**Kick-off: hydraulic final drive for a 20 t crawler excavator**

Our customer needs one drive for each track: travel motor, reduction gear and parking brake in a single unit that bolts into the track frame and carries the sprocket. Plan for 1,500 a year.

**Work**
- Supply: 200 L/min at up to 34 MPa, either direction. Full pressure comes at stall; normal travel takes about a third of that torque.
- At least 34 kN m at the sprocket at 34 MPa, before losses.
- Two travel ranges, chosen by a 3 MPa pilot signal: at least 25 rpm in the slow one and, in level travel with about 7 MPa across the motor, at least 40 rpm in the fast one.
- With no supply it must hold 18 kN m at the sprocket, also when worn.
- It must not run away downhill, and must limit its own stopping surges.
- Track load on the sprocket: 100 kN, radial.

**Fit**
- Frame: 300 mm bore, 14 M16 screws on a 340 mm circle.
- Sprocket: 402 mm bore, 16 M16 screws on a 450 mm circle. Its seat lies 104 mm outboard of the frame face. It must come off outboard with the gearbox closed.
- Room: 390 mm outboard of the frame face and 140 mm inboard, without hose fittings. The inboard end goes in through the frame's bore.
- Only four hoses: two G3/4 mains, a G1/2 drain and a G1/4 pilot, to ISO 1179.
- Mass: 320 kg at most.
- It runs in mud and standing water.

**Our shop**
We cast, machine and harden gear and hydraulic parts. Our lathes can't swing work as wide as the frame's bolt circle, and we have no nitriding or shot-peening.

**Design reasoning**

## What 34 kN m and 40 rpm ask together

The supply carries 34 MPa × 200 L/min = 113 kW. At 34 kN m that turns the sprocket at 32 rpm at most, so one fixed displacement can't also give 40 rpm. The motor needs two displacements, at least 1.26 to 1 apart.

The load cases are stall at 34 MPa, long travel at a third of that torque, descent with the track driving the motor, the stopping surge, and parking without oil.

## Fitting between two bores

The sprocket's bore limits the drum to 402 mm, and the frame's bore limits the valve end to 300 mm.

| Choice | Options at the brief's limits | Outcome |
|---|---|---|
| Reduction | None: 6.3 L a turn. A swash-plate block for 158 cm³ is 136 mm across; scaled up it is about 465 mm | Wider than the drum |
| | One stage of 8:1: 785 cm³, a 232 mm block and 2.25 kN m of brake | Five times the motor, and main bearings to go round it |
| | Two planetary stages, 45:1 | Chosen |
| Motor's place | Inboard of the frame: 161 mm of motor and 94 mm of valve block | 255 mm, against 140 |
| | Inside the spindle | Chosen: 122 mm inboard |
| Second-stage planets | Three: 68 kN on each sun mesh | Loses |
| | Four: 51 kN | Chosen |
| Brake's place | On the drum: 18 kN m | Loses |
| | On the motor: 18 / 45.2 = 0.4 kN m | Chosen |

The ring gear is itself the drum wall, 400 mm across. Its tooth roots lie at 162 mm radius, which leaves room for the M16 hub bolts at 182 mm. A ring pressed into a cast drum would need a second wall there.

## Gears that share one ring

Both stages mesh with the same 79 teeth of module 4. With suns of 11 and 17 teeth the ratio is (1 + 79/11)(1 + 79/17) − 1 = 45.2.

The first stage has three planets. They are 143 mm across, and four would stand only 127 mm apart. The second sun takes 853 N m × 8.18 = 7.0 kN m. The second carrier stands still on the spindle's spline and carries 39.4 kN m. Suns and carriers float on their teeth, so three planets share the load evenly; with four it also depends on the carrier's accuracy.

## A motor with two strokes

Nine 27 mm pistons on a 100 mm circle, at a swash angle of 17°, sweep 158 cm³. At 34 MPa that is 853 N m, or 38.5 kN m at the sprocket. At 10.5° they sweep 96 cm³.

The swash plate rocks on two balls, 23 mm off the axis. A 31 mm tilt piston lifts it with a lever of 84.5 mm, and the main pistons push it back. I estimate that the tilt piston holds with 1.12 times the moment it needs or more; this is to be tested.

The block's spline is centred in the plane of the piston balls, where the side force acts, so that force doesn't tip the block.

## Holding 20 t back with four hoses

There is no brake hose, so the counterbalance spool also releases the brake. It feeds the brake after 2 mm of travel, meters the return from 3.5 mm, and stops at 8 mm. When the track overruns the motor, supply pressure drops and the spool throttles the return. A shuttle in the spool gives brake and tilt piston the higher motor pressure, so the brake stays off downhill. Two relief cartridges pass surges across to the other motor line.

Twenty springs press six lined plates with 5.6 kN: 5.6 kN × 0.12 × 12 faces × 78 mm = 630 N m. After 1.5 mm of wear it is 550 N m, and about 480 N m after the 3 mm that the piston can sink. Oil on the piston's 6,390 mm² frees the plates from 0.87 MPa, before seal drag.

At 34 MPa the brake piston pushes on the valve body with 217 kN and the motor pistons with up to 97 kN. Ten M14 screws share this, at 31 kN each on average. The motor pistons push off-centre, so the preload must be worked out for the worst screw.

## Carrying the track, keeping mud out

Two 190 × 260 mm angular contact bearings span 80 to 152 mm outboard of the frame face, so the sprocket's seat lies between their outer ends. Three segments, 9.6 mm thick, hold them in a groove of the spindle. A nut and its thread would take length from the carrier's spline, which is engaged over only 17 mm; its flank pressure at 39.4 kN m is yet to be calculated.

A floating face seal keeps mud out, with a tongue and 1 mm gaps in front of it. At 46 rpm and 132 mm radius it slides at 0.64 m/s.

## What each piece is made of

| Pieces | Material | Process, and what it asks |
|---|---|---|
| Housing, hub, cover, valve body | Ductile iron | Sand-cast and milled; draft and 3 mm of stock. The first three are too wide for our lathes |
| Ring gear | 42CrMo4 | Forged ring, milled outside (also too wide for our lathes), broached, second-stage teeth induction-hardened; teeth run right through |
| Carriers | 42CrMo4 | Cast, milled, tempered, pin seats honed |
| Carrier plates, bearing segments, cage spacers, spool washers | C45 | Laser-cut; segments hardened and ground |
| Suns, planets, pins, shaft | 16MnCr5 | Turned, gears and outer splines hobbed, the shaft's inner spline shaped, case-hardened, ground; run-out for the hob |
| Pistons, ball guide, swash plate, valve plate, spools, poppets | 16MnCr5 | Machined, case-hardened, ground |
| Cylinder block | 42CrMo4 | Tempered bar, fine-bored, broached; sent out for nitriding |
| Tilt piston, thrust pad | 100Cr6 | Turned, hardened through, ground |
| Retainer plate, spool caps, check seats | 42CrMo4 | Plate laser-cut; the others turned |
| Brake piston | Ductile iron | Cast, turned from both ends |
| Shoes, thrust washers, thrust plate | Phosphor bronze | Shoes turned and swaged; washers blanked; the single thrust plate laser-cut |
| Brake plates | C45, friction paper | 10,500 steel plates a year repay a compound die |
| Springs | Spring steel | Coiled; the centring springs sent out for peening |

Bearings, needle cages, seals, relief cartridges, shuttle, bleed orifice, pivot balls, dowels, spring pins, screws and plugs are bought.

## Building from the spindle outwards

1. Fit lip seal, shaft, pivot balls, tilt piston, swash plate and rotary group into the housing.
2. Stack the brake plates; add the brake piston and its springs.
3. Screw on the finished valve block.
4. Bolt hub and ring gear together with bearings and seal, and slide them onto the spindle. Press the bearings to their preload and fit segments ground to the gap.
5. Add the second stage, second sun, thrust plate, first stage and sun shaft.
6. Close with the cover and fill with oil.

## Check against the brief

| Target | Verdict |
|---|---|
| 34 kN m | Met: 38.5 kN m before losses |
| 34 MPa, either direction | Missed: after some 100,000 full surges the valve body can crack |
| 25 rpm slow | Met: 200 L/min / 158 cm³ / 45.2 = 28 rpm, which leaves 11 % for leakage |
| 40 rpm fast | To be tested: 46 rpm, or about 45 with 3 % leakage, if the tilt piston holds the 10.5° as estimated |
| 3 MPa pilot | Met: the speed spool needs about 1.1 MPa (spring 100 N, friction 22 N, on 113 mm²) |
| Hold 18 kN m, worn | Met: 480 N m × 45.2 = 21.7 kN m at the full 3 mm of wear |
| No runaway; surges | To be tested |
| 100 kN track load | Bearing life to be tested; the spindle's strength at 100 kN × 104 mm = 10.4 kN m to be worked out |
| Frame and sprocket | Met: sizes as given; the 400 mm drum passes the sprocket's bore |
| Room | Met: 348 mm outboard, 122 mm inboard; valve end 256 mm across |
| Four hoses | Met: two G3/4, one G1/2, one G1/4; spare ports stay plugged |
| 320 kg | Met: 270 kg |
| Mud and water | To be tested |
| 1,500 a year in our shop | To be tested in a pilot run; nitriding and peening go out |

Weak spots that stay open:
- At full pressure the second sun's flanks see an estimated 1,720 MPa, above their endurance limit. They and the needle cages are sized for limited time at stall. We must ask the customer for the hours and work out the life; if it falls short, the second stage needs wider gears.
- Below about 3.5 MPa across the motor, as on a gentle descent, the swash plate eases off its fast stop and the speed falls. If the customer can't use that, the tilt piston must grow.
- Unpeened, the centring springs would fail in fatigue; their peened life needs a calculation and a test.
- The second carrier's spring pins stand close to the posts' edges, with 8.7 mm of wall, because planets and ring gear leave little more. The stress in that wall must be checked before release.

The gravest one: the valve body should last some 100,000 full surges, by estimate, and can then crack and burst at 34 MPa. Before release it must be made strong enough to keep a full surge below the iron's fatigue limit, and a pressure-pulse test must confirm it. Still to be worked out are the stresses where its bores cross and in the flange, which the brake piston bends against the screws; from them follow the walls, for which the brief leaves 18 mm of length and 22 mm a side. The model doesn't have this change yet: it still shows the valve body that can crack.

design.py (build123d, millimetres) builds the pieces and their assembly, and ends with product, the parts list, where each made piece names the folder of its shop programs. Its other words: bodies: what moves as one, the first standing still; joins: how the copies of a body hold; joints: a tree, each at 0 in the pose drawn; stops: copies that meet at the end of a range; loops: pins that close a linkage; couples: gears, screws, belts and cables; followers: pushed along until they touch; springs: their two ends; order: each copy with the way it comes from, and how far; show: about six seconds of the product at work; planet: wheels on a carrier; part_of: the larger machine; yearly: how many are made in a year; spec: the ratings, loads, sizes and flows of such a product. Part 1 of 3:

FILE: design.py
"""Hydraulic final drive of a 20 t crawler excavator: a two-speed swash-plate motor with parking
brake and counterbalance valve, inside a two-stage planetary gearbox."""
from functools import cache
from math import acos, atan2, cos, degrees, hypot, pi, radians, sin, tan

from build123d import *


# Threads: major diameter, pitch. G: pipe threads to ISO 228, ports to ISO 1179.
M8F, M10F, M12, M14, M16, M24F, M30F, M36F = (8, 1), (10, 1), (12, 1.75), (14, 2), (16, 2), (24, 1.5), (30, 1.5), (36, 1.5)
G14, G38, G12, G34 = (13.16, 1.337), (16.66, 1.337), (20.96, 1.814), (26.44, 1.814)
STOCK, DRAFT = 3, 3  # on castings: machining stock, and the draft of bosses
GROOVE_W, GROOVE_DEEP, BACKUP_W = 4, 2.4, 1.5  # for O-rings of 3 mm cord and their back-up rings
LEAD_IN, LEAD_ANGLE = 1.2, 30  # at the mouths of bores that take a seal or a bearing
# Tapped holes: thread, its depth, drilled depth
COVER_TAP, HUB_TAP, BODY_TAP, POST_TAP, NOSE_PLUG_TAP = (M12, 19, 23), (M16, 31, 35), (M14, 36, 40), (M12, 28, 31.5), (M10F, 11.5, 18)
M16_HOLE, M14_HOLE, M14_SEAT, DOWEL, DOWEL_DEEP, VALVE_DOWEL = 17.5, 15, 24, (10, 20), 12, (5, 10)
BODY_RELIEF = (M14_HOLE, 10)  # the body screws' threads begin this deep in the housing, so that the screws stretch over 18 mm
DOWEL_SEAT, DOWEL_SLOT = (DOWEL[0] + 0.03, DOWEL[1] - DOWEL_DEEP + 1), 12  # the valve body slips over its dowels with a hole, and a slot that points at it
HUB_DOWEL, PLATE_DOWEL, KEYING_DEEP = (16, 40), (10, 30), 20.5  # spring pins that carry torque, and the blind holes in hub and ring gear

# Heights above the floor
COVER_H, RING_TOP, SPROCKET_Z, FRAME_Z, JOINT_Z = 35, 178, 244, 348, 376
NOSE_Z, FLOOR_Z, BEARING_Z = 169, 215, 196  # spindle nose, motor floor, lower main bearing

# End cover and ring gear. The sprocket passes over both with 1 mm a side
COVER_R, WAIST_R, BAND_R, BAND_Z, FOOT_Z, EDGE = 200, 190, 196, 133, 62, 1
CONE_ANGLE = 35
CONE_Z = FOOT_Z + (COVER_R - WAIST_R) / tan(radians(CONE_ANGLE))
COVER_SCREWS, COVER_SCREW_R, COVER_SCREW_TURN, NOTCH_W, NOTCH_DEEP, COVER_PARTING = 12, 187, 3, 22, 12.5, 4
COVER_WALL, COVER_GROOVE_R, COVER_SCREW_HOLE, OIL_PLUG_R, OIL_PLUG_SINK = 12, 174, 13.5, 140, 1
RING_FOOT, RING_SPIGOT_R = 27, 171  # the spigot that centres the cover
PAD_D, PAD_H, PAD_Z, PAD_PLAY = 30, 8, 8, 0.6  # thrust pad
REGISTER_R, REGISTER_H, REGISTER_PLAY, TEETH_TOP = 164.5, 5, 0.1, 152

# Hub. Sprocket face: pilot 402, 16 x M16 on a 450 circle
PILOT_R, FLANGE_R, FLANGE_TOP, COLLAR_R, COLLAR_TOP = 201, 242, 264, 146.5, 285
SPROCKET_HOLES, SPROCKET_R, SPROCKET_TURN = 16, 225, 9.5
LAND_R, LAND_TOP, LAND_ANGLE = 203, 271, 10.5
HUB_BOLT_R, HUB_BOLT_Z, HUB_BOLT_SEAT = 182, 261, 40
MAIN_ID, MAIN_OD, MAIN_W, MAIN_GAP, SHOULDER_R = 190, 260, 33, 6, 122  # bearings 71938
MAIN_TOP = BEARING_Z + 2 * MAIN_W + MAIN_GAP
SEAL_R, SEAL_IN_R, SEAL_Z, SEAL_HALF, SEAL_SQUEEZE = 135, 112, 286, 17, 2  # floating seal
TONGUE_R, TONGUE_Z, LABYRINTH_GAP = 139, 280, 1  # a tongue of the housing dips into the hub and keeps mud from the seal

FRAME_R, FRAME_T, FRAME_HOLES, FRAME_HOLE_R, LUG_Z = 185, 6, 14, 170, 321
SPIGOT_R, SPIGOT_TOP, NECK_R, TROUGH_Z, SKIRT_R, SKIRT_TOP = 150, 366.5, 122, 354, 142, 294
SPLINE_R, SPLINE_NOTCH_R, SPLINE_NOTCHES, SPLINE_NOTCH, SPLINE_ROUND, SPINDLE_PLAY = 94.8, 92.5, 24, 6.5, 4.5, 0.1
# Segments in a groove of the spindle hold the main bearings and carry no torque; each set is ground to the gap measured under preload.
# They are thick, and the spline's teeth back them almost to the bearing's bore, so that they stay flat
SEGMENTS, SEGMENT_ARC, SEGMENT_R, SEGMENT_T, SEGMENT_PLAY, SEGMENT_GROOVE_R = 3, 117, 107.5, 9.6, 0.3, 88.5
SEGMENT_Z, SPINDLE_SEAT_Z = BEARING_Z - SEGMENT_T, BEARING_Z + SEGMENT_PLAY
FLOOR_R, FRONT_BEARING, LIP_SEAL, NOSE_BORE = 72, (45, 85, 19), (42, 62, 8), 50
FRONT_Z, LIP_Z = 195, 183
SWASH_ROOM_D, SWASH_ROOM_Y = 148, -5  # milled off centre in the cored wall, it clears the tilted swash plate by 2 mm
JOINT_GROOVE_R, OIL_WAY_R, OIL_WAY_SEAT = 101, 115, (17, 1.6)

# Gears
MODULE, PRESSURE_ANGLE, RING_TEETH, SHIFT, BACKLASH, RING_TIP_R = 4, 25, 79, 0.15, 0.15, 153.5
SUN_TEETH, PLANETS, PLANET_W, PLANET_Z = {1: 11, 2: 17}, {1: 3, 2: 4}, {1: 26, 2: 64}, {1: RING_FOOT, 2: 83.5}
PLANET_TEETH = {k: (RING_TEETH - z) // 2 for k, z in SUN_TEETH.items()}
ORBIT = {k: MODULE * (RING_TEETH + z) / 4 for k, z in SUN_TEETH.items()}
RATIO = (1 + RING_TEETH / SUN_TEETH[1]) * (1 + RING_TEETH / SUN_TEETH[2]) - 1
PIN_D, PIN_END_D, NEEDLE_OD, NEEDLE_W, WASHER_D = {1: 50, 2: 70}, {1: 36, 2: 45}, {1: 58, 2: 80}, {1: 25, 2: 30}, {1: 68, 2: 92}
WASHER_T, END_PLAY, PLATE_T, PIN_OIL_WAY, PIN_OIL_JET = 1.5, 0.2, 10, {1: 8, 2: 12}, 4
PIN_DEEP, CARRIER_R, POST_R = {1: 13, 2: 14}, {1: 130, 2: 150}, {1: 100, 2: 120}
POST_SIDE, POST_DOWEL = ((-17, 6), (17, 40), (40, 40)), (13.5, 14.5)  # outward and sideways from a post's screw
POST_END = {k: z - WASHER_T - END_PLAY for k, z in PLANET_Z.items()}
CARRIER_FACE = {k: z + PLANET_W[k] + WASHER_T + END_PLAY for k, z in PLANET_Z.items()}
# Both carriers float between cover and spindle; the thrust plate between them is picked to set their end play
STAGE_PLAY, THRUST_PLATE, CAGE_SPACER = 0.3, (77.6, 110, WASHER_T), (PIN_D[2] + 0.6, NEEDLE_OD[2] - 0.6, 3)
CARRIER_TOP = {1: POST_END[2] - PLATE_T - STAGE_PLAY - WASHER_T, 2: BEARING_Z - 1.5}
CARRIER_BACK, CARRIER_BOSS_R, PLATE_HOLE, PLATE_SCREW_HOLE = {1: CARRIER_TOP[1] - 1.5, 2: NOSE_Z}, {1: 57, 2: 113}, {1: 60, 2: 84}, (13.5, 27)
SUN_BORE, SUN_STEP_R, CARRIER_BORE, THRUST_Z = 36, 36.5, 62, POST_END[1] - PLATE_T - STAGE_PLAY
INPUT_SPLINE, BLOCK_SPLINE, SPLINE_PLAY = (1.5, 21), (1.25, 37), 0.06  # module, teeth
INPUT_D, INPUT_ROUND, INPUT_TOP, SHAFT_END = 27.5, 3, 201, 171

# Motor
PISTONS, PISTON_D, PISTON_L, PISTON_R, PISTON_PLAY, BALL_D, BALL_Z = 9, 27, 79, 50, 0.04, 20, 265
SWASH_ANGLE, SWASH_TILT, SWASH_R, SWASH_BORE, SWASH_RECESS, SWASH_RECESS_Y = 17, 6.5, 71, 58, (63.5, 8), 2.8
PIVOT_D, PIVOT_X, PIVOT_Y, TILT_Y, TILT_D, TILT_Z, TILT_PORT_Y = 22, 53, -23, 61.5, 31, 182, 80
TILT_ROOM_D = TILT_D + 1  # cut down the cored wall, it lets drill, hone and tilt piston pass
SOLE_D, SOLE_T, SOLE_Z, SKIRT_D, RETAINER_R, RETAINER_T, RETAINER_HOLE = 33, 9.5, -18, 23, 69, 3.5, 29.5
GUIDE_R, GUIDE_TOP, BLOCK_R, BLOCK_Z, BLOCK_HUB_D, BLOCK_TOP, BORE_TOP = 33.5, 11, 68, 282.5, 56, 370.5, 361
BLOCK_SPRING_R, BLOCK_SPRING_TOP, BLOCK_HUB_ROUND, NECK_D, SPLINE_L = 32, 311, 4, 43, 30
SPLINE_FOOT, SPLINE_TOP = BALL_Z - SPLINE_L / 2, BALL_Z + SPLINE_L / 2  # centred where the pistons push sideways, so that they don't tip the block
KIDNEY_R, KIDNEY_W, KIDNEY_ARC, KIDNEY_SLOTS, KIDNEY_RIB, BLOCK_PORT_ARC, VALVE_DOWEL_R = PISTON_R, 11, 128, 4, 5, 12, 58.5
TIMING_W, TIMING_ARC, TIMING_DEEP = 2.5, 13, 1.2  # notches that ease each cylinder into a kidney
FILM_D, BACK_STEP = (80, 120), 0.5  # sealing lands of block and valve plate: their oil film lifts 95 % of what the pistons press, and in line with them
FACE_RELIEF, SUPPORT_R = 1, 63.5  # outside a drained groove, the block's rim steadies it on the plate
REAR_BEARING, REAR_Z, SHAFT_FLOAT = (30, 62, 16), 373, 0.5  # the shaft's end float between its two bearings
MAIN_SEAT, FRONT_SEAT, REAR_SEAT = MAIN_OD - 0.05, FRONT_BEARING[1] - 0.03, REAR_BEARING[1] - 0.02  # bearing seats to ISO 286: P7, N7, M7
SHAFT_SEAT, TAIL_SEAT = FRONT_BEARING[0] + 0.02, REAR_BEARING[0] + 0.015  # m5
DISPLACEMENT = PISTONS * pi / 4 * PISTON_D**2 * 2 * PISTON_R * tan(radians(SWASH_ANGLE)) / 1000  # 158 cm3

# Parking brake: holds 630 N m new and 550 N m worn 1.5 mm, at a friction of 0.12. It is free from 0.87 MPa (1.1 with the seals' drag)
BRAKE_Z, DISCS, DISC_T, CORE_T, LINING_T, DISC_R, LINING_R = 299, 6, 1.5, 1, 0.5, 83, 74
DISC_LOBES, LOBE_D, LOBE_R, FLUTE_D, FLUTE_R = 6, 12, 80.3, 16, 70  # lobes of the steel plates; flutes of the block, which drive the friction plates
DISC_PITCH = DISC_T + CORE_T + 2 * LINING_T
BRAKE_SMALL_R, BRAKE_LARGE_R, BRAKE_IN_R, BRAKE_STEP_Z, BRAKE_LIFT, BRAKE_WEAR = 87, 98, 70, 342, 2.5, 3
BRAKE_FOOT, BRAKE_GROOVES = BRAKE_Z + DISCS * DISC_PITCH + DISC_T, (330.5, 356)
LOBE_TOP = BRAKE_FOOT + BRAKE_LIFT + DISC_T  # the grooves run on above the released pack, so that the top plate stays keyed
BRAKE_SPRINGS, BRAKE_SPRING_R, BRAKE_SPRING_Z = 20, 83, 350

# Valve body, from its joint face
BASE_R, BASE_H, BODY_SCREW_R, BODY_SCREW_Z = 127.5, 15, 114, 8
BODY_SCREW_ANGLES = [-90 + s * a for a in (18.5, 51.5, 98.5, 135, 161.5) for s in (-1, 1)]
SPOOL_Y, SPOOL_Z, CAP_X, PORT_X, PORT_Y, TOWER_Y, TOWER_H, PILOT_Z, TOP_PLUG_Y = -28, 51, 97, 46, -80, -82, 92, 78, 20
PILOT_FLAT, PILOT_FLAT_Z = (36, 80, 11), SPOOL_Z - 13  # the cut across the pilot boss: width, length, corner radius; and the step where it ends
RELIEF_X, RELIEF_Y, RELIEF_Z, RELIEF_NOSE, GAUGE_OUT = 44, 68, 53, 16, 27
GAUGES = {-1: (36, 30), 1: (22, 20)}  # y and tilt of the gauge port on each side, staggered so that their ways cross
DRAIN_AT, DRAIN_TILT, TAPPING_Y, TAPPING_Z = (108, 45, 30), 20, -62, 80
CAP_AF, CAP_FLANGE_D, CAP_FLANGE_T, CAP_H = 36, 47, 6, 20
# The spool feeds the brake after 2 mm (1 MPa), meters the return through its notches from 3.5 mm (1.2 MPa), and is wide open at 1.8 MPa.
# A shuttle in its middle gives brake and tilt piston the higher of the two motor pressures, so that both hold downhill
SPOOL_D, SPOOL_END, SPOOL_STROKE, GALLERY_D, GALLERIES = 30, 72, 8, 37, ((19, 37), (42, 58))
SPOOL_NECK, SPOOL_FEED, BALANCING = (14, 35, 25), (6, 9, 28), [(x, x + 1.5, 29.2) for x in (44, 60, 65)]  # grooves: from, to, diameter
METER_X, METER_NOTCH, SHUTTLE_D = 34.5, (8, 2.3), 8
CHECK_D, CHECK_SEAT_X, CHECK_FLOOR, CHECK_HEAD = 18, 34.5, 10, 2
SPOOL_WASHER, WASHER_X = (12, 33.8, 2), SPOOL_END + CHECK_HEAD  # the centring springs hold each washer on a shoulder until the spool lifts it
SPEED_Z, SPEED_D, SPEED_FRONT, SPEED_REAR, SPEED_STROKE, SPEED_LAND = 74, 12, -14, 92, 12, (8, 29, 39)
SPEED_BALANCING = [(y, y + 1, 11.2) for y in (-10, -3.5, 3, 31, 33.5, 36)]  # grooves that even the pressure round each land: from, to, diameter

# Springs: wire, outside diameter, active coils, free length, fitted length
SPRINGS = {"brake": (2.5, 18, 5, 39, JOINT_Z - BRAKE_SPRING_Z), "block": (1.2, 7, 12, 41, BLOCK_SPRING_TOP - BALL_Z - GUIDE_TOP),
           "tilt": (1.2, 12, 6, 32, 18), "check": (0.8, 11, 7, 27, 22), "speed": (1.4, 11, 11, 54, 41),
           "centring": (4, 27, 3.5, 39.8, 34.5), "inner centring": (2.8, 18, 6, 41, 34.5)}


def polar(r, angle, z=0):
    return Vector(r * cos(radians(angle)), r * sin(radians(angle)), z)


def around(count, start=0):
    return [start + 360 * k / count for k in range(count)]


def circle(r, count, start=0, z=0):
    return [polar(r, a, z) for a in around(count, start)]


def section(*points):
    """A half section to revolve about Z: (r, z), or (r, z, radius) at a rounded corner."""
    face = Face(Wire.make_polygon([(r, 0, z) for r, z, *_ in points]))
    for r, z, radius in (p for p in points if len(p) == 3):
        face = face.fillet_2d(radius, [face.vertices().sort_by_distance((r, 0, z))[0]])
    return face


def stepped(z, *steps, ends=(0.5, 0.5), inside=False):
    """The outline (r, z) of a shaft or bore that starts at z; steps are (diameter, up to z), ends the two chamfers."""
    line, way = [], 1 if inside else -1
    for d, to in steps:
        line += [(d / 2, z), (d / 2, z := to)]
    (r0, z0), (r1, z1), (a, b) = line[0], line[-1], ends
    return [(r0 + way * a, z0)] * (a > 0) + [(r0, z0 + a), *line[1:-1], (r1, z1 - b)] + [(r1 + way * b, z1)] * (b > 0)


def led_in(outline, *diameters):
    """The outline of a bore, with a lead-in at the upper end of these diameters."""
    line = []
    for (r, z), (wider, _) in zip(outline, [*outline[1:], (outline[-1][0] + 1, 0)]):
        line += [(r, z - LEAD_IN / tan(radians(LEAD_ANGLE))), (r + LEAD_IN, z)] if 2 * r in diameters and wider > r else [(r, z)]
    return line


def solid_of(outline):
    """The half section between an outline and the axis."""
    return section((0, outline[0][1]), *outline, (0, outline[-1][1]))


def rectangle(r0, r1, z0, z1):
    return section((r0, z0), (r1, z0), (r1, z1), (r0, z1))


def core_d(thread):
    return round((thread[0] - thread[1]) * 20) / 20


def tapped(thread, depth, drilled):
    return [(thread[0], depth), (core_d(thread), drilled)]


def holes(at, along, *steps, air=0, point=0):
    outline = stepped(-air, *sorted(steps, reverse=True), ends=(0, 0))
    tool = Solid.revolve(section((0, -air), *outline, (0, outline[-1][1] + point * outline[-1][0])), 360, Axis.Z)
    return [Plane(Vector(p), z_dir=along).location * tool for p in (at if isinstance(at, list) else [at])]


def drill(at, along, *steps, air=0):
    """Cuts stepped holes at a point or a list of points; steps are (diameter, depth), and air is how far outside they begin."""
    add(holes(at, along, *steps, air=air), mode=Mode.SUBTRACT)


def oil_way(start, end, d):
    way = Vector(end) - Vector(start)
    return Vector(start), way.normalized(), (d, way.length)


def oil_ways(ways):
    """Cuts holes that end in the point of a twist drill."""
    add([tool for way in ways for tool in holes(*way, air=6, point=tan(radians(31)))], mode=Mode.SUBTRACT)


def flank(module, teeth, shift, backlash, angle, tip_r):
    """(radius, degrees from the tooth's middle) up an involute flank, with the root that a hob leaves."""
    a, r, nose = radians(angle), module * teeth / 2, 0.2 * module
    sunk, aside = (1.25 - shift) * module - nose, pi * module / 4 + backlash / 2 - (1.25 * module - nose) * tan(a) - nose / cos(a)
    points = []
    for g in map(radians, (90, 65, angle + 25, angle + 13, angle + 6)):
        x, y = sunk / tan(g) + nose * cos(g), r - sunk - nose * sin(g)
        points.append((hypot(x, y), degrees(pi / teeth - atan2(x, y) + (sunk / tan(g) - aside) / r)))
    start = max(points[-1][0], r * cos(a))
    for radius in (start + (tip_r - start) * k / 6 for k in range(1, 7)):
        b = acos(r * cos(a) / radius)
        points.append((radius, degrees((pi / 2 + 2 * shift * tan(a) - backlash / module) / teeth + tan(a) - a - tan(b) + b)))
    return points


def toothing(module, teeth, shift=0, backlash=BACKLASH, addendum=1, angle=PRESSURE_ANGLE):
    """What gear() takes."""
    return module, teeth, shift, backlash, angle, module * (teeth / 2 + addendum + shift)


def gear(module, teeth, shift, backlash, angle, tip):
    """The outline of a spur gear, or, with less than no backlash, of the broach that cuts inner teeth."""
    side = flank(module, teeth, shift, backlash, angle, tip)
    (root, foot), (tip, land), pitch = side[0], side[-1], 360 / teeth
    tooth = [Edge.make_spline([polar(r, -a) for r, a in side]), Edge.make_three_point_arc(*(polar(tip, a) for a in (-land, 0, land))),
             Edge.make_spline([polar(r, a) for r, a in side[::-1]]), Edge.make_three_point_arc(*(polar(root, a) for a in (foot, pitch / 2, pitch - foot)))]
    return Face(Wire([edge.rotate(Axis.Z, a) for a in around(teeth) for edge in tooth]))


def spline_bore(module, teeth):
    return round(20 * module * (teeth - 1.7)) / 20


def spindle_spline(play=0):
    """The round-toothed spline that keeps the second carrier from turning on the spindle."""
    with BuildSketch() as sketch:
        Circle(SPLINE_R + play)
        with PolarLocations(SPLINE_NOTCH_R, SPLINE_NOTCHES, 180 / SPLINE_NOTCHES):
            Circle(SPLINE_NOTCH - play, mode=Mode.SUBTRACT)
        fillet(sketch.vertices(), SPLINE_ROUND + play)
    return sketch.sketch


def kidneys(width, arc, angles):
    with BuildSketch() as sketch:
        for a in angles:
            SlotArc(Edge.make_three_point_arc(*(polar(KIDNEY_R, a + k * arc / 2) for k in (-1, 0, 1))), width)
    return sketch.sketch


SUN = {k: toothing(MODULE, z, SHIFT) for k, z in SUN_TEETH.items()}
PLANET = {k: toothing(MODULE, z, -SHIFT) for k, z in PLANET_TEETH.items()}
RING, CARRIER_TEETH = toothing(MODULE, RING_TEETH, -SHIFT, -BACKLASH, 1.25), toothing(MODULE, SUN_TEETH[2], SHIFT, 0, 0.6)
INPUT_TEETH, BLOCK_TEETH = (toothing(*spline, backlash=SPLINE_PLAY, angle=20) for spline in (INPUT_SPLINE, BLOCK_SPLINE))
INPUT_GAPS, BLOCK_GAPS = (toothing(*spline, backlash=0, addendum=1.25, angle=20) for spline in (INPUT_SPLINE, BLOCK_SPLINE))
UPRIGHT, HANGING = (Align.CENTER, Align.CENTER, Align.MIN), (Align.CENTER, Align.CENTER, Align.MAX)
UP, DOWN = (0, 0, 1), (0, 0, -1)
COVER_SCREW_AT = circle(COVER_SCREW_R, COVER_SCREWS, COVER_SCREW_TURN)
HUB_BOLT_AT = circle(HUB_BOLT_R, SPROCKET_HOLES, SPROCKET_TURN + 180 / SPROCKET_HOLES)
SPROCKET_AT = circle(SPROCKET_R, SPROCKET_HOLES, SPROCKET_TURN)
HUB_DOWEL_AT = circle(HUB_BOLT_R, SPROCKET_HOLES // 2, SPROCKET_TURN, RING_TOP)
FRAME_AT = circle(FRAME_HOLE_R, FRAME_HOLES, 90)
BODY_SCREW_AT = [polar(BODY_SCREW_R, a) for a in BODY_SCREW_ANGLES]
BODY_DOWEL_AT = [polar(BODY_SCREW_R, a) for a in (-15, 195)]
OIL_PLUG_AT = [polar(OIL_PLUG_R, a) for a in (0, 90)]
BRAKE_SPRING_AT = circle(BRAKE_SPRING_R, BRAKE_SPRINGS, 180 / BRAKE_SPRINGS, BRAKE_SPRING_Z)
LOBE_AT, PIVOT_AT = circle(LOBE_R - 0.2, DISC_LOBES, z=BRAKE_Z), [Vector(s * PIVOT_X, PIVOT_Y) for s in (-1, 1)]
PIN_AT = {k: circle(ORBIT[k], n) for k, n in PLANETS.items()}
POST_AT = {k: circle(POST_R[k], n, 180 / n) for k, n in PLANETS.items()}

POST_DOWEL_AT = {k: [polar(POST_R[k] + POST_DOWEL[0], a) + polar(POST_DOWEL[1], a + s) for a in around(n, 180 / n) for s in (-90, 90)] for k, n in PLANETS.items()}


def lifted(points, z):
    return [Vector(p.X, p.Y, z) for p in points]

# ---------------------------------------------------------------- casing

@cache
def cover_casting():
    top, rim, thrust = COVER_H + STOCK, COVER_R + STOCK, THRUST_Z + 2
    with BuildPart() as part:
        revolve(section((0, 0), (COVER_R - 2, 0), (rim, COVER_PARTING), (rim - 0.7, top), (RING_SPIGOT_R - STOCK, top), (RING_SPIGOT_R - 5, COVER_WALL, 8),
                        (48, COVER_WALL, 3), (47, thrust), (0, thrust)), Axis.Z)
    return part.part


def make_end_cover():
    with BuildPart() as part:
        add(cover_casting())
        revolve(solid_of(stepped(0, (2 * COVER_R, COVER_H), ends=(0, EDGE))), Axis.Z, mode=Mode.INTERSECT)
        revolve(rectangle(COVER_GROOVE_R, COVER_GROOVE_R + GROOVE_W, COVER_H - GROOVE_DEEP, COVER_H), Axis.Z, mode=Mode.SUBTRACT)
        revolve(rectangle(0, 55, THRUST_Z, COVER_H), Axis.Z, mode=Mode.SUBTRACT)  # thrust face
        revolve(rectangle(0, RING_SPIGOT_R, RING_FOOT - 1, COVER_H), Axis.Z, mode=Mode.SUBTRACT)
        with BuildSketch():
            with PolarLocations(COVER_SCREW_R + NOTCH_W / 2, COVER_SCREWS, COVER_SCREW_TURN):
                SlotCenterToCenter(NOTCH_W, NOTCH_W)
        extrude(amount=NOTCH_DEEP, mode=Mode.SUBTRACT)
        drill(COVER_SCREW_AT, UP, (COVER_SCREW_HOLE, COVER_H))
        drill(OIL_PLUG_AT, UP, (G12[0], COVER_WALL))  # fill and drain
        drill((0, 0, PAD_Z), UP, (PAD_D, PAD_H))
    return part.part


RING_OUTSIDE = [*stepped(RING_FOOT, (2 * (RING_SPIGOT_R - REGISTER_PLAY), COVER_H), ends=(EDGE, 0)), (COVER_R - EDGE, COVER_H), (COVER_R, COVER_H + EDGE),
                (COVER_R, FOOT_Z), (WAIST_R, CONE_Z), (WAIST_R, BAND_Z), (BAND_R, BAND_Z), (BAND_R, RING_TOP)]


def make_ring_gear():
    with BuildPart() as part:
        revolve(section(*RING_OUTSIDE, (REGISTER_R, RING_TOP), (REGISTER_R, TEETH_TOP), (RING_TIP_R, TEETH_TOP), (RING_TIP_R, RING_FOOT)), Axis.Z)
        drill(lifted(COVER_SCREW_AT, COVER_H), UP, *tapped(*COVER_TAP))
        drill(lifted(HUB_BOLT_AT, RING_TOP), DOWN, *tapped(*HUB_TAP))
        drill(HUB_DOWEL_AT, DOWN, (HUB_DOWEL[0], KEYING_DEEP))
        extrude(gear(*RING), RING_TOP, UP, mode=Mode.SUBTRACT)
    return part.part


@cache
def hub_casting():
    part_z, end, bore, rim = SPROCKET_Z - STOCK, RING_TOP - STOCK, MAIN_OD / 2 - STOCK, FLANGE_R + STOCK
    with BuildPart() as part:
        revolve(section((SHOULDER_R - STOCK, part_z), (SHOULDER_R - STOCK + 0.3, BEARING_Z + MAIN_W - STOCK), (bore - 0.7, BEARING_Z + MAIN_W - STOCK, 2),
                        (bore, 192), (146, 192, 5), (154, end - REGISTER_H), (REGISTER_R + STOCK, end - REGISTER_H), (REGISTER_R + STOCK + 0.5, end, 2),
                        (PILOT_R + 2, end), (PILOT_R + 3.5, part_z, 2), (rim + 15, part_z), (rim + 15, FLANGE_TOP), (LAND_R - 8, FLANGE_TOP),
                        (COLLAR_R + 0.7, FLANGE_TOP + 3, 4), (COLLAR_R, COLLAR_TOP + 2), (SEAL_R - 2.5, COLLAR_TOP + 2),
                        (SEAL_R - 3, SEAL_Z - SEAL_HALF + STOCK, 2), (bore + 0.3, SEAL_Z - SEAL_HALF + STOCK), (bore - 0.4, part_z + 0.5, 2)), Axis.Z)
        with BuildSketch(Plane.XY.offset(LAND_TOP + 2)) as lands:
            Polygon(*(polar(r, a * LAND_ANGLE / 2) for r, a in ((LAND_R + 1, 0.85), (LAND_R + 1, -0.85), (rim + 5, -1), (rim + 5, 1))), align=None)
            fillet(lands.vertices(), 4)
        land = extrude(amount=-12, taper=-10, mode=Mode.PRIVATE)
        with PolarLocations(0, SPROCKET_HOLES, SPROCKET_TURN):
            add(land)
        fillet(part.edges(Select.NEW), 2)
        revolve(section((0, 0), (rim, 0), (rim, part_z), (rim - 1, COLLAR_TOP + 2), (0, COLLAR_TOP + 2)), Axis.Z, mode=Mode.INTERSECT)
    return part.part


HUB_OUTSIDE = [(REGISTER_R - REGISTER_PLAY, RING_TOP - REGISTER_H), (REGISTER_R - REGISTER_PLAY, RING_TOP + GROOVE_DEEP), (REGISTER_R + GROOVE_W, RING_TOP + GROOVE_DEEP),
               (REGISTER_R + GROOVE_W, RING_TOP), (BAND_R, RING_TOP), (PILOT_R, RING_TOP + (PILOT_R - BAND_R) / tan(radians(30))),
               (PILOT_R, SPROCKET_Z), (FLANGE_R, SPROCKET_Z), (FLANGE_R, LAND_TOP), (170, LAND_TOP), (170, COLLAR_TOP)]
HUB_INSIDE = led_in(stepped(RING_TOP - REGISTER_H, (MAIN_SEAT, BEARING_Z + MAIN_W), (2 * SHOULDER_R, MAIN_TOP - MAIN_W), (MAIN_SEAT, SEAL_Z - SEAL_HALF),
                            (2 * SEAL_R, TONGUE_Z - LABYRINTH_GAP), (2 * (TONGUE_R + LABYRINTH_GAP), COLLAR_TOP), ends=(0, 0)), MAIN_SEAT, 2 * SEAL_R)


def make_hub():
    with BuildPart() as part:
        add(hub_casting())
        revolve(section(*HUB_OUTSIDE, *HUB_INSIDE[::-1]), Axis.Z, mode=Mode.INTERSECT)
        drill(lifted(HUB_BOLT_AT, HUB_BOLT_Z), UP, (HUB_BOLT_SEAT, 10))
        drill(lifted(HUB_BOLT_AT, HUB_BOLT_Z), DOWN, (M16_HOLE, HUB_BOLT_Z - RING_TOP))
        drill(HUB_DOWEL_AT, UP, (HUB_DOWEL[0], KEYING_DEEP))
        drill(lifted(SPROCKET_AT, LAND_TOP), DOWN, (M16[0], LAND_TOP - SPROCKET_Z))
    return part.part


@cache
def housing_casting():
    part_z, rim, top, nose = FRAME_Z - FRAME_T, FRAME_R + STOCK, JOINT_Z + STOCK, NOSE_Z - STOCK
    with BuildPart() as part:
        revolve(section((21.5, nose), (MAIN_ID / 2 + 2, nose), (MAIN_ID / 2 + 4, MAIN_TOP - STOCK, 2), (SEAL_IN_R + 2, MAIN_TOP - STOCK),
                        (SEAL_IN_R + 2.5, TONGUE_Z - STOCK, 3), (SKIRT_R + 2, TONGUE_Z - STOCK), (SKIRT_R + 2.5, SKIRT_TOP + 4, 8), (163, part_z, 8), (rim + 15, part_z),
                        (rim + 15, FRAME_Z + STOCK), (SPIGOT_R + STOCK, FRAME_Z + STOCK, 2), (SPIGOT_R + 2.5, SPIGOT_TOP + 2), (SPIGOT_R - 6, SPIGOT_TOP + 2),
                        (SPIGOT_R - 7.5, TROUGH_Z, 4), (NECK_R + 7, TROUGH_Z, 6), (NECK_R, top), (BRAKE_LARGE_R - 2.3, top),
                        (BRAKE_LARGE_R - STOCK, BRAKE_STEP_Z + STOCK, 2), (BRAKE_SMALL_R - 2.5, BRAKE_STEP_Z + STOCK), (BRAKE_SMALL_R - STOCK, LOBE_TOP + STOCK, 2),
                        (DISC_R - 2, LOBE_TOP + STOCK), (DISC_R - 2.5, BRAKE_Z + STOCK, 2), (77, BRAKE_Z + STOCK), (75.5, FLOOR_Z + STOCK, 3),
                        (40, FLOOR_Z + STOCK), (39.5, FRONT_Z + STOCK, 2), (28.5, FRONT_Z + STOCK), (28, LIP_Z + STOCK, 2), (22, LIP_Z + STOCK)), Axis.Z)
        with BuildSketch(Plane.YZ.offset(SKIRT_R)) as outline:
            Polygon((-13.5, LUG_Z), (13.5, LUG_Z), (18.5, part_z + 1), (-18.5, part_z + 1), align=None)
            fillet(outline.vertices().group_by(Axis.Y)[0], 5)
        lug = extrude(amount=50, mode=Mode.PRIVATE)
        with PolarLocations(0, FRAME_HOLES, 90):
            add(lug)
        fillet(part.edges(Select.NEW).filter_by(lambda e: hypot(e.center().X, e.center().Y) < rim + 3), 2.5)
        with Locations(lifted([*BODY_SCREW_AT, *circle(BODY_SCREW_R, 2, 90)], top)):
            Cone(15, 12, top - TROUGH_Z + 1, align=HANGING)
        revolve(section((0, nose), (rim - 4, nose), (rim, part_z), (rim - 1, top), (0, top)), Axis.Z, mode=Mode.INTERSECT)
    return part.part


HOUSING_OUTSIDE = [*stepped(NOSE_Z, (MAIN_ID, SEGMENT_Z), (2 * SEGMENT_GROOVE_R, SPINDLE_SEAT_Z), (MAIN_ID, MAIN_TOP), (2 * SEAL_IN_R, SEAL_Z + SEAL_HALF), ends=(0, 0)),
                   (SEAL_R, SEAL_Z + SEAL_HALF), (SEAL_R, TONGUE_Z), (TONGUE_R, TONGUE_Z), (TONGUE_R, COLLAR_TOP + LABYRINTH_GAP), (SKIRT_R, COLLAR_TOP + LABYRINTH_GAP),
                   (SKIRT_R, SKIRT_TOP), (FRAME_R, SKIRT_TOP), (FRAME_R, FRAME_Z - 0.5), (FRAME_R - 0.5, FRAME_Z),
                   (SPIGOT_R, FRAME_Z), (SPIGOT_R, SPIGOT_TOP - EDGE), (SPIGOT_R - EDGE, SPIGOT_TOP), (135, SPIGOT_TOP), (135, JOINT_Z)]
HOUSING_MOUTHS = {LIP_SEAL[1]: FRONT_Z, FRONT_SEAT: FLOOR_Z, 2 * BRAKE_SMALL_R: BRAKE_STEP_Z, 2 * BRAKE_LARGE_R: JOINT_Z}  # bores with a lead-in, and where they end
HOUSING_INSIDE = led_in(stepped(NOSE_Z, *sorted([(NOSE_BORE, LIP_Z), (2 * FLOOR_R, BRAKE_Z), (2 * DISC_R + 1, LOBE_TOP), *HOUSING_MOUTHS.items()]), ends=(0, 0)), *HOUSING_MOUTHS)
# Oil ways, from and to: brake release; tilt piston, from above and from the nose
HOUSING_WAYS = [oil_way((0, -OIL_WAY_R, JOINT_Z), (0, -94.5, 339), 5), oil_way((0, OIL_WAY_R, JOINT_Z), (0, 87, 270), 8), oil_way((0, TILT_PORT_Y + 1.5, 186), (0, 88, 274), 6.5)]


def make_motor_housing():
    with BuildPart() as part:
        add(housing_casting())
        revolve(section(*HOUSING_OUTSIDE, *HOUSING_INSIDE[::-1]), Axis.Z, mode=Mode.INTERSECT)
        revolve(rectangle(JOINT_GROOVE_R, JOINT_GROOVE_R + GROOVE_W, JOINT_Z - GROOVE_DEEP, JOINT_Z), Axis.Z, mode=Mode.SUBTRACT)
        with BuildSketch(Plane.XY.offset(NOSE_Z)):
            Circle(MAIN_ID / 2 + 1)
            add(spindle_spline(), mode=Mode.SUBTRACT)
        extrude(amount=SPINDLE_SEAT_Z - NOSE_Z, mode=Mode.SUBTRACT)
        drill(lifted(FRAME_AT, FRAME_Z), DOWN, (M16[0], FRAME_Z - LUG_Z))
        drill(lifted(BODY_SCREW_AT, JOINT_Z), DOWN, BODY_RELIEF, *tapped(*BODY_TAP))
        drill(lifted(BODY_DOWEL_AT, JOINT_Z), DOWN, (DOWEL[0], DOWEL_DEEP))
        drill(LOBE_AT, UP, (LOBE_D + 1, LOBE_TOP - BRAKE_Z))
        drill((0, SWASH_ROOM_Y, FLOOR_Z), UP, (SWASH_ROOM_D, BRAKE_Z - FLOOR_Z))
        with Locations(lifted(PIVOT_AT, FLOOR_Z)):
            Sphere(PIVOT_D / 2, mode=Mode.SUBTRACT)
        drill((0, TILT_Y, BRAKE_Z), DOWN, (TILT_ROOM_D, BRAKE_Z - FLOOR_Z), (TILT_D, BRAKE_Z - TILT_Z))
        drill((0, TILT_PORT_Y, NOSE_Z), UP, *tapped(*NOSE_PLUG_TAP))
        drill(circle(OIL_WAY_R, 2, 90, JOINT_Z), DOWN, OIL_WAY_SEAT)
        oil_ways(HOUSING_WAYS)
    return part.part


# ---------------------------------------------------------------- gearbox

@cache
def carrier_casting(stage):
    face, back, top, r, boss_r = CARRIER_FACE[stage] + 2, CARRIER_BACK[stage], CARRIER_TOP[stage] + 2, CARRIER_R[stage], CARRIER_BOSS_R[stage]
    hole, pad = {1: (CARRIER_BORE / 2 - STOCK, 38), 2: (19, 28)}[stage]  # the second sun's end runs on the pad, clear of its teeth
    end = POST_END[stage] - 2
    hollow = [(SPLINE_NOTCH_R - 8.5, top), (SPLINE_NOTCH_R - 9, back + 2, 2), (hole + 0.1, back + 2)] if stage == 2 else [(hole + 0.1, top)]
    with BuildPart() as part:
        revolve(section((hole, back), (hole + 1, face - 4), (pad, face - 4), (pad + 1, face, 2), (r + 25, face), (r + 25, back), (boss_r + 0.7, back, 3), (boss_r, top), *hollow), Axis.Z)
        with Locations(lifted(PIN_AT[stage], face + 1)):
            Cone(WASHER_D[stage] / 2 - 2.5, WASHER_D[stage] / 2 - 1.5, 5, align=HANGING)
        fillet(part.edges(Select.NEW), 2.5)
        with BuildSketch(Plane((0, 0, face + 1), (1, 0, 0), DOWN)) as posts:  # wedges that fill the room between the planets
            with PolarLocations(POST_R[stage], PLANETS[stage], 180 / PLANETS[stage]):
                Polygon(*((x, -y) for x, y in POST_SIDE), *POST_SIDE[::-1], align=None)
            fillet(posts.vertices(), 6)
        extrude(amount=face + 1 - end, taper=1.2)
        fillet(part.edges(Select.NEW), 2.5)
        revolve(solid_of([(r - 2, end), (r, back), (r, top)]), Axis.Z, mode=Mode.INTERSECT)
    return part.part


def make_carrier(stage):
    face, back, top = CARRIER_FACE[stage], CARRIER_BACK[stage], CARRIER_TOP[stage]
    with BuildPart() as part:
        add(carrier_casting(stage))
        split(bisect_by=Plane.XY.offset(POST_END[stage]))
        split(bisect_by=Plane.XY.offset(top), keep=Keep.BOTTOM)
        drill((0, 0, face), DOWN, (90, 3))
        drill(lifted(PIN_AT[stage], face), DOWN, (WASHER_D[stage], 3))
        drill(lifted(PIN_AT[stage], face), UP, (PIN_END_D[stage], PIN_DEEP[stage] + 1.5))
        drill(lifted(POST_AT[stage], POST_END[stage]), UP, *tapped(*POST_TAP))
        drill(lifted(POST_DOWEL_AT[stage], back), DOWN, (PLATE_DOWEL[0], back - POST_END[stage]))  # right through, so that the pins can be driven out
        if stage == 1:
            drill((0, 0, face), UP, (CARRIER_BORE, top - face))
            extrude(gear(*CARRIER_TEETH), top, UP, mode=Mode.SUBTRACT)
        else:
            drill((0, 0, SEGMENT_Z - SEGMENT_PLAY), UP, (2 * (SEGMENT_R + SEGMENT_PLAY), SEGMENT_T))  # the lip keeps the segments in their groove
            with BuildSketch(Plane.XY.offset(back)):
                add(spindle_spline(SPINDLE_PLAY))
            extrude(amount=top - back, mode=Mode.SUBTRACT)
    return part.part


def make_carrier_plate(stage):
    with BuildPart() as part:
        with BuildSketch():
            Circle(CARRIER_R[stage])
            Circle(PLATE_HOLE[stage] / 2, mode=Mode.SUBTRACT)
            with Locations(PIN_AT[stage]):
                Circle(PIN_END_D[stage] / 2, mode=Mode.SUBTRACT)
            with Locations(POST_DOWEL_AT[stage]):
                Circle(PLATE_DOWEL[0] / 2, mode=Mode.SUBTRACT)
        extrude(amount=PLATE_T)
        with Locations([Location(at, (180, 0, 0)) for at in POST_AT[stage]]):
            CounterSinkHole(PLATE_SCREW_HOLE[0] / 2, PLATE_SCREW_HOLE[1] / 2, counter_sink_angle=90)
    return part.part


PIN_SPAN = {k: CARRIER_FACE[k] - POST_END[k] for k in PLANETS}
PIN_JET = {k: oil_way((PIN_D[k] / 2, 0, span / 2), (0, 0, span / 2), PIN_OIL_JET) for k, span in PIN_SPAN.items()}  # feeds the needles on their unloaded side


def pin_outline(stage):
    span, end = PIN_SPAN[stage], PIN_END_D[stage]
    return stepped(0.5 - PLATE_T, (end - 0.04, 0), (PIN_D[stage] - 0.04, span), (end + 0.05, span + PIN_DEEP[stage]), ends=(1, 1))


def make_planet_pin(stage):
    with BuildPart() as part:
        revolve(solid_of(pin_outline(stage)), Axis.Z)
        drill((0, 0, PIN_SPAN[stage] / 2 + PIN_OIL_JET), DOWN, (PIN_OIL_WAY[stage], PIN_SPAN[stage]))
        oil_ways([PIN_JET[stage]])
    return part.part


def make_planet(stage):
    with BuildPart() as part:
        extrude(gear(*PLANET[stage]), PLANET_W[stage], UP)
        revolve(solid_of(stepped(0, (NEEDLE_OD[stage], PLANET_W[stage]), inside=True)), Axis.Z, mode=Mode.SUBTRACT)
    return part.part


def make_thrust_washer(stage):
    return make_ring(PIN_D[stage] + 0.4, WASHER_D[stage], WASHER_T)


def make_thrust_plate():
    return make_ring(*THRUST_PLATE)


def make_cage_spacer():
    return make_ring(*CAGE_SPACER)

def make_bearing_segment():
    with BuildPart() as part:
        with BuildSketch() as sketch:
            Circle(SEGMENT_R)
            Circle(SEGMENT_GROOVE_R + SEGMENT_PLAY, mode=Mode.SUBTRACT)
            Polygon((0, 0), *(polar(2 * SEGMENT_R, s * SEGMENT_ARC / 2) for s in (-1, 1)), align=None, mode=Mode.INTERSECT)
            with Locations((SPLINE_NOTCH_R, 0)):  # a lug in a notch of the spline keeps it from creeping round
                Circle(SPLINE_NOTCH - SEGMENT_PLAY)
            fillet(sketch.vertices().filter_by_position(Axis.Y, -SPLINE_NOTCH, SPLINE_NOTCH), 1)
        extrude(amount=SEGMENT_T)
    return part.part


SUN_FOOT, SUN_TOP = POST_END[1] + 1, CARRIER_FACE[1] - END_PLAY
SUN_SHAFT = stepped(PAD_Z + PAD_H + PAD_PLAY, (PAD_D - 2, SUN_FOOT), (2 * SUN[1][-1], SUN_TOP), (INPUT_D, SHAFT_END),
                    (2 * INPUT_TEETH[-1], INPUT_TOP), ends=(1, 1))
SECOND_SUN = stepped(CARRIER_FACE[1], (2 * SUN_STEP_R, CARRIER_TOP[1] + STAGE_PLAY), (2 * SUN[2][-1], CARRIER_FACE[2] - END_PLAY))


def cut_teeth(outline, z0, z1):
    """Cuts the tooth gaps of a gear outline into the part, from z0 to z1."""
    gaps = Face(Wire.make_circle(outline.bounding_box().max.X + 1), [outline.outer_wire()])
    extrude(Pos(0, 0, z0) * gaps, z1 - z0, UP, mode=Mode.SUBTRACT)


def make_sun_shaft():
    with BuildPart() as part:
        revolve(solid_of(SUN_SHAFT), Axis.Z)
        fillet(part.edges().filter_by(GeomType.CIRCLE).filter_by(lambda e: abs(2 * e.radius - INPUT_D) < 0.01), INPUT_ROUND)
        cut_teeth(gear(*SUN[1]), SUN_FOOT, SUN_TOP)
        cut_teeth(gear(*INPUT_TEETH), SHAFT_END - INPUT_ROUND, INPUT_TOP)
    return part.part


def make_second_sun():
    low, high = SECOND_SUN[0][1], SECOND_SUN[-1][1]
    with BuildPart() as part:
        revolve(section(*SECOND_SUN, (SUN_BORE / 2, high), (SUN_BORE / 2, low)), Axis.Z)
        cut_teeth(gear(*SUN[2]), low, high)
    return part.part


THRUST_PAD = stepped(0, (PAD_D + 0.06, PAD_H))


def make_thrust_pad():
    with BuildPart() as part:
        revolve(solid_of(THRUST_PAD), Axis.Z)
    return part.part


# ---------------------------------------------------------------- motor and brake

MOTOR_SHAFT = stepped(SHAFT_END, (LIP_SEAL[0], FRONT_Z - 2), (SHAFT_SEAT, FRONT_Z + FRONT_BEARING[2]), (52, SPLINE_FOOT - 16), (NECK_D, SPLINE_FOOT),
                      (2 * BLOCK_TEETH[-1], SPLINE_TOP), (NECK_D, REAR_Z - 6), (37, REAR_Z), (TAIL_SEAT, REAR_Z + REAR_BEARING[2] - 0.5), ends=(1.5, 1))
SHAFT_SOCKET = stepped(SHAFT_END, (spline_bore(*INPUT_SPLINE), INPUT_TOP + 1), (36.5, INPUT_TOP + 5), ends=(0, 0))


def make_motor_shaft():
    with BuildPart() as part:
        revolve(solid_of(MOTOR_SHAFT), Axis.Z)
        cut_teeth(gear(*BLOCK_TEETH), SPLINE_FOOT, SPLINE_TOP)
        revolve(solid_of(SHAFT_SOCKET), Axis.Z, mode=Mode.SUBTRACT)
        extrude(gear(*INPUT_GAPS), INPUT_TOP + 1, UP, mode=Mode.SUBTRACT)
    return part.part


BLOCK_OUTSIDE = stepped(SPLINE_FOOT, (BLOCK_HUB_D, BLOCK_Z), (2 * BLOCK_R, BLOCK_TOP), ends=(0.5, 0))
BLOCK_INSIDE = stepped(SPLINE_FOOT, (spline_bore(*BLOCK_SPLINE), SPLINE_TOP + 10), (50, BLOCK_TOP - FACE_RELIEF), (FILM_D[0], BLOCK_TOP), ends=(0, 0))
FLUTE_Z = BRAKE_Z + 0.5


def make_cylinder_block():
    with BuildPart() as part:
        revolve(section(*BLOCK_OUTSIDE, *BLOCK_INSIDE[::-1]), Axis.Z)
        fillet(part.edges().filter_by_position(Axis.Z, BLOCK_Z - 1, BLOCK_Z + 1).filter_by(GeomType.CIRCLE).sort_by(SortBy.RADIUS)[0], BLOCK_HUB_ROUND)
        revolve(rectangle(FILM_D[1] / 2, SUPPORT_R, BLOCK_TOP - FACE_RELIEF, BLOCK_TOP), Axis.Z, mode=Mode.SUBTRACT)
        extrude(gear(*BLOCK_GAPS), BLOCK_TOP, UP, mode=Mode.SUBTRACT)
        drill(circle(PISTON_R, PISTONS, z=BLOCK_Z), UP, (PISTON_D, BORE_TOP - BLOCK_Z))
        drill(circle(BLOCK_SPRING_R, PISTONS, 180 / PISTONS, BLOCK_Z), UP, (SPRINGS["block"][1] + 0.5, BLOCK_SPRING_TOP - BLOCK_Z), air=BLOCK_HUB_ROUND)
        drill(circle(FLUTE_R, PISTONS, 180 / PISTONS, FLUTE_Z), UP, (FLUTE_D, BLOCK_TOP - FLUTE_Z))
        with BuildSketch(Plane.XY.offset(BORE_TOP)):
            add(kidneys(KIDNEY_W, BLOCK_PORT_ARC, around(PISTONS)))
        extrude(amount=BLOCK_TOP - BORE_TOP, mode=Mode.SUBTRACT)
    return part.part


PISTON_BALL_R, NECK_ANGLE, PISTON_SHOULDER, PISTON_HOLLOW = (BALL_D - PISTON_PLAY) / 2, 50, 19, [(14, 54), (3, PISTON_L + BALL_D / 2)]
PISTON_BODY = stepped(PISTON_SHOULDER, (PISTON_D - PISTON_PLAY, PISTON_L), ends=(0, 0.5))


def piston_head():
    """Ball, neck and shoulder in the XZ plane."""
    ball = [(PISTON_BALL_R * cos(radians(a)), 0, PISTON_BALL_R * sin(radians(a))) for a in (-72, 0, NECK_ANGLE)]
    outline = Face(Wire([Edge.make_three_point_arc(*ball), *Wire.make_polygon(
        [ball[2], (PISTON_BODY[0][0], 0, PISTON_SHOULDER), (0, 0, PISTON_SHOULDER), (0, 0, ball[0][2]), ball[0]], close=False).edges()]))
    return outline.fillet_2d(1.2, [outline.vertices().sort_by_distance(ball[2])[0]])


def make_piston():
    with BuildPart() as part:
        revolve(piston_head(), Axis.Z)
        revolve(solid_of(PISTON_BODY), Axis.Z)
        drill((0, 0, PISTON_L), DOWN, *PISTON_HOLLOW)
    return part.part


SHOE_OUTSIDE = [(SOLE_D / 2, SOLE_Z), (SOLE_D / 2, SOLE_Z + SOLE_T), (SKIRT_D / 2, SOLE_Z + SOLE_T), (SKIRT_D / 2, 0), (10.2, 4.5)]
SHOE_POOL, SHOE_JET = (20.5, 0.6), (2, 10)  # the oil under the sole carries 92 to 95 % of the piston's thrust


def make_shoe():
    with BuildPart() as part:
        revolve(solid_of(SHOE_OUTSIDE), Axis.Z)
        Sphere(BALL_D / 2, mode=Mode.SUBTRACT)
        drill((0, 0, SOLE_Z), UP, SHOE_POOL, SHOE_JET)
    return part.part


# The shoes run on an ellipse: the retainer's holes lie on its mean circle, and its cone touches the ball guide.
RETAINER_PITCH_R, RETAINER_Z = PISTON_R * (1 + 1 / cos(radians(SWASH_ANGLE))) / 2, SOLE_Z + SOLE_T
RETAINER_CONE = [((GUIDE_R**2 - z * (RETAINER_Z + RETAINER_T / 2)) / (GUIDE_R**2 - (RETAINER_Z + RETAINER_T / 2) ** 2) ** 0.5, z)
                 for z in (RETAINER_Z, RETAINER_Z + RETAINER_T)]


def make_retainer_plate():
    with BuildPart() as part:
        revolve(section((RETAINER_R, RETAINER_Z + RETAINER_T), (RETAINER_R, RETAINER_Z), *RETAINER_CONE), Axis.Z)
        with PolarLocations(RETAINER_PITCH_R, PISTONS):
            Hole(RETAINER_HOLE / 2)
    return part.part


GUIDE_FOOT, GUIDE_ROUND, GUIDE_BORE, GUIDE_FLANGE = -16.5, 0.8, BLOCK_HUB_D + 0.2, stepped(GUIDE_TOP - 4, (71, GUIDE_TOP), ends=(0, 0.5))


def make_ball_guide():
    with BuildPart() as part:
        Sphere(GUIDE_R)
        split(bisect_by=Plane.XY.offset(GUIDE_FOOT))
        split(bisect_by=Plane.XY.offset(GUIDE_FLANGE[0][1]), keep=Keep.BOTTOM)
        revolve(solid_of(GUIDE_FLANGE), Axis.Z)
        fillet(part.edges().filter_by(GeomType.CIRCLE).filter_by_position(Axis.Z, 6, 8).sort_by(SortBy.RADIUS)[0], GUIDE_ROUND)
        Hole(GUIDE_BORE / 2)
    return part.part


SWASH_FACE = Plane((0, 0, BALL_Z - FLOOR_Z), (1, 0, 0), (0, sin(radians(SWASH_ANGLE)), cos(radians(SWASH_ANGLE)))).offset(SOLE_Z)
SWASH_HEEL = Plane((0, PIVOT_Y, 0), (1, 0, 0), (0, sin(radians(SWASH_TILT)), cos(radians(SWASH_TILT))))


def make_swash_plate():
    with BuildPart() as part:
        revolve(rectangle(SWASH_BORE / 2, SWASH_R, 0, 60), Axis.Z)
        split(bisect_by=SWASH_FACE, keep=Keep.BOTTOM)
        split(bisect_by=SWASH_HEEL)
        drill(SWASH_FACE.from_local_coords((0, SWASH_RECESS_Y)), -SWASH_FACE.z_dir, SWASH_RECESS, air=1)  # room for the ball guide at both speeds
        with Locations(PIVOT_AT):
            Sphere(PIVOT_D / 2, mode=Mode.SUBTRACT)
    return part.part


TILT_H, TILT_CROWN, TILT_POCKET = FLOOR_Z - TILT_Z, 60, 13
TILT_PISTON = stepped(3 - TILT_H, (TILT_D - PISTON_PLAY, 0), ends=(0.5, 0))


def make_tilt_piston():
    with BuildPart() as part:
        revolve(solid_of(TILT_PISTON), Axis.Z)
        with Locations((0, 0, -TILT_CROWN)):
            Sphere(TILT_CROWN, mode=Mode.INTERSECT)
        drill((0, 0, SPRINGS["tilt"][4] - TILT_H), DOWN, (TILT_POCKET, TILT_H))
    return part.part


VALVE_PLATE_T, VALVE_PLATE_BORE, VALVE_PLATE_DOWEL = JOINT_Z - BLOCK_TOP, REAR_BEARING[1] + 0.05, (5.2, 3.5)  # the dowel's hole is blind: the plate seats one way up only
RIB_ARC = degrees((KIDNEY_W + KIDNEY_RIB) / KIDNEY_R)
SLOT_PITCH = (KIDNEY_ARC + RIB_ARC) / KIDNEY_SLOTS
TIMING_AT = [side + s * (KIDNEY_ARC + TIMING_ARC) / 2 for side in (0, 180) for s in (-1, 1)]


def ribbed_kidneys():
    return kidneys(KIDNEY_W, SLOT_PITCH - RIB_ARC, [side + (k - (KIDNEY_SLOTS - 1) / 2) * SLOT_PITCH for side in (0, 180) for k in range(KIDNEY_SLOTS)])


def make_valve_plate():
    with BuildPart() as part:
        with BuildSketch():
            Circle(BLOCK_R)
            Circle(VALVE_PLATE_BORE / 2, mode=Mode.SUBTRACT)
            add(ribbed_kidneys(), mode=Mode.SUBTRACT)
        extrude(amount=VALVE_PLATE_T)
        extrude(kidneys(TIMING_W, TIMING_ARC, TIMING_AT), TIMING_DEEP, UP, mode=Mode.SUBTRACT)
        drill((0, VALVE_DOWEL_R, VALVE_PLATE_T), DOWN, VALVE_PLATE_DOWEL)
        for r0, r1 in ((0, FILM_D[0] / 2), (FILM_D[1] / 2, BLOCK_R)):  # the back is relieved beside its lands
            revolve(rectangle(r0, r1, VALVE_PLATE_T - BACK_STEP, VALVE_PLATE_T), Axis.Z, mode=Mode.SUBTRACT)
    return part.part


def make_friction_plate():
    with BuildPart() as part:
        with BuildSketch() as sketch:
            Circle(BLOCK_R + 0.5)
            with PolarLocations(FLUTE_R, PISTONS, 180 / PISTONS):
                Circle(FLUTE_D / 2 - 0.3, mode=Mode.SUBTRACT)
            fillet(sketch.vertices(), 0.8)
        extrude(Face(Wire.make_circle(DISC_R - 0.5), [sketch.wire()]), CORE_T, UP)
    return part.part


def make_friction_lining():
    return make_ring(2 * LINING_R, 2 * DISC_R - 1, LINING_T)


def make_steel_plate():
    with BuildPart() as part:
        with BuildSketch() as sketch:
            Circle(DISC_R)
            with PolarLocations(LOBE_R, DISC_LOBES):
                Circle(LOBE_D / 2)
            fillet(sketch.vertices(), 0.8)
            Circle(BRAKE_IN_R + 1, mode=Mode.SUBTRACT)
        extrude(amount=DISC_T)
    return part.part


SMALL_D, LARGE_D = 2 * BRAKE_SMALL_R - 0.1, 2 * BRAKE_LARGE_R - 0.1
BRAKE_PISTON = stepped(BRAKE_FOOT, (2 * DISC_R - 2, LOBE_TOP + BRAKE_WEAR), (SMALL_D, BRAKE_STEP_Z + BRAKE_WEAR), (LARGE_D, JOINT_Z - BRAKE_LIFT))
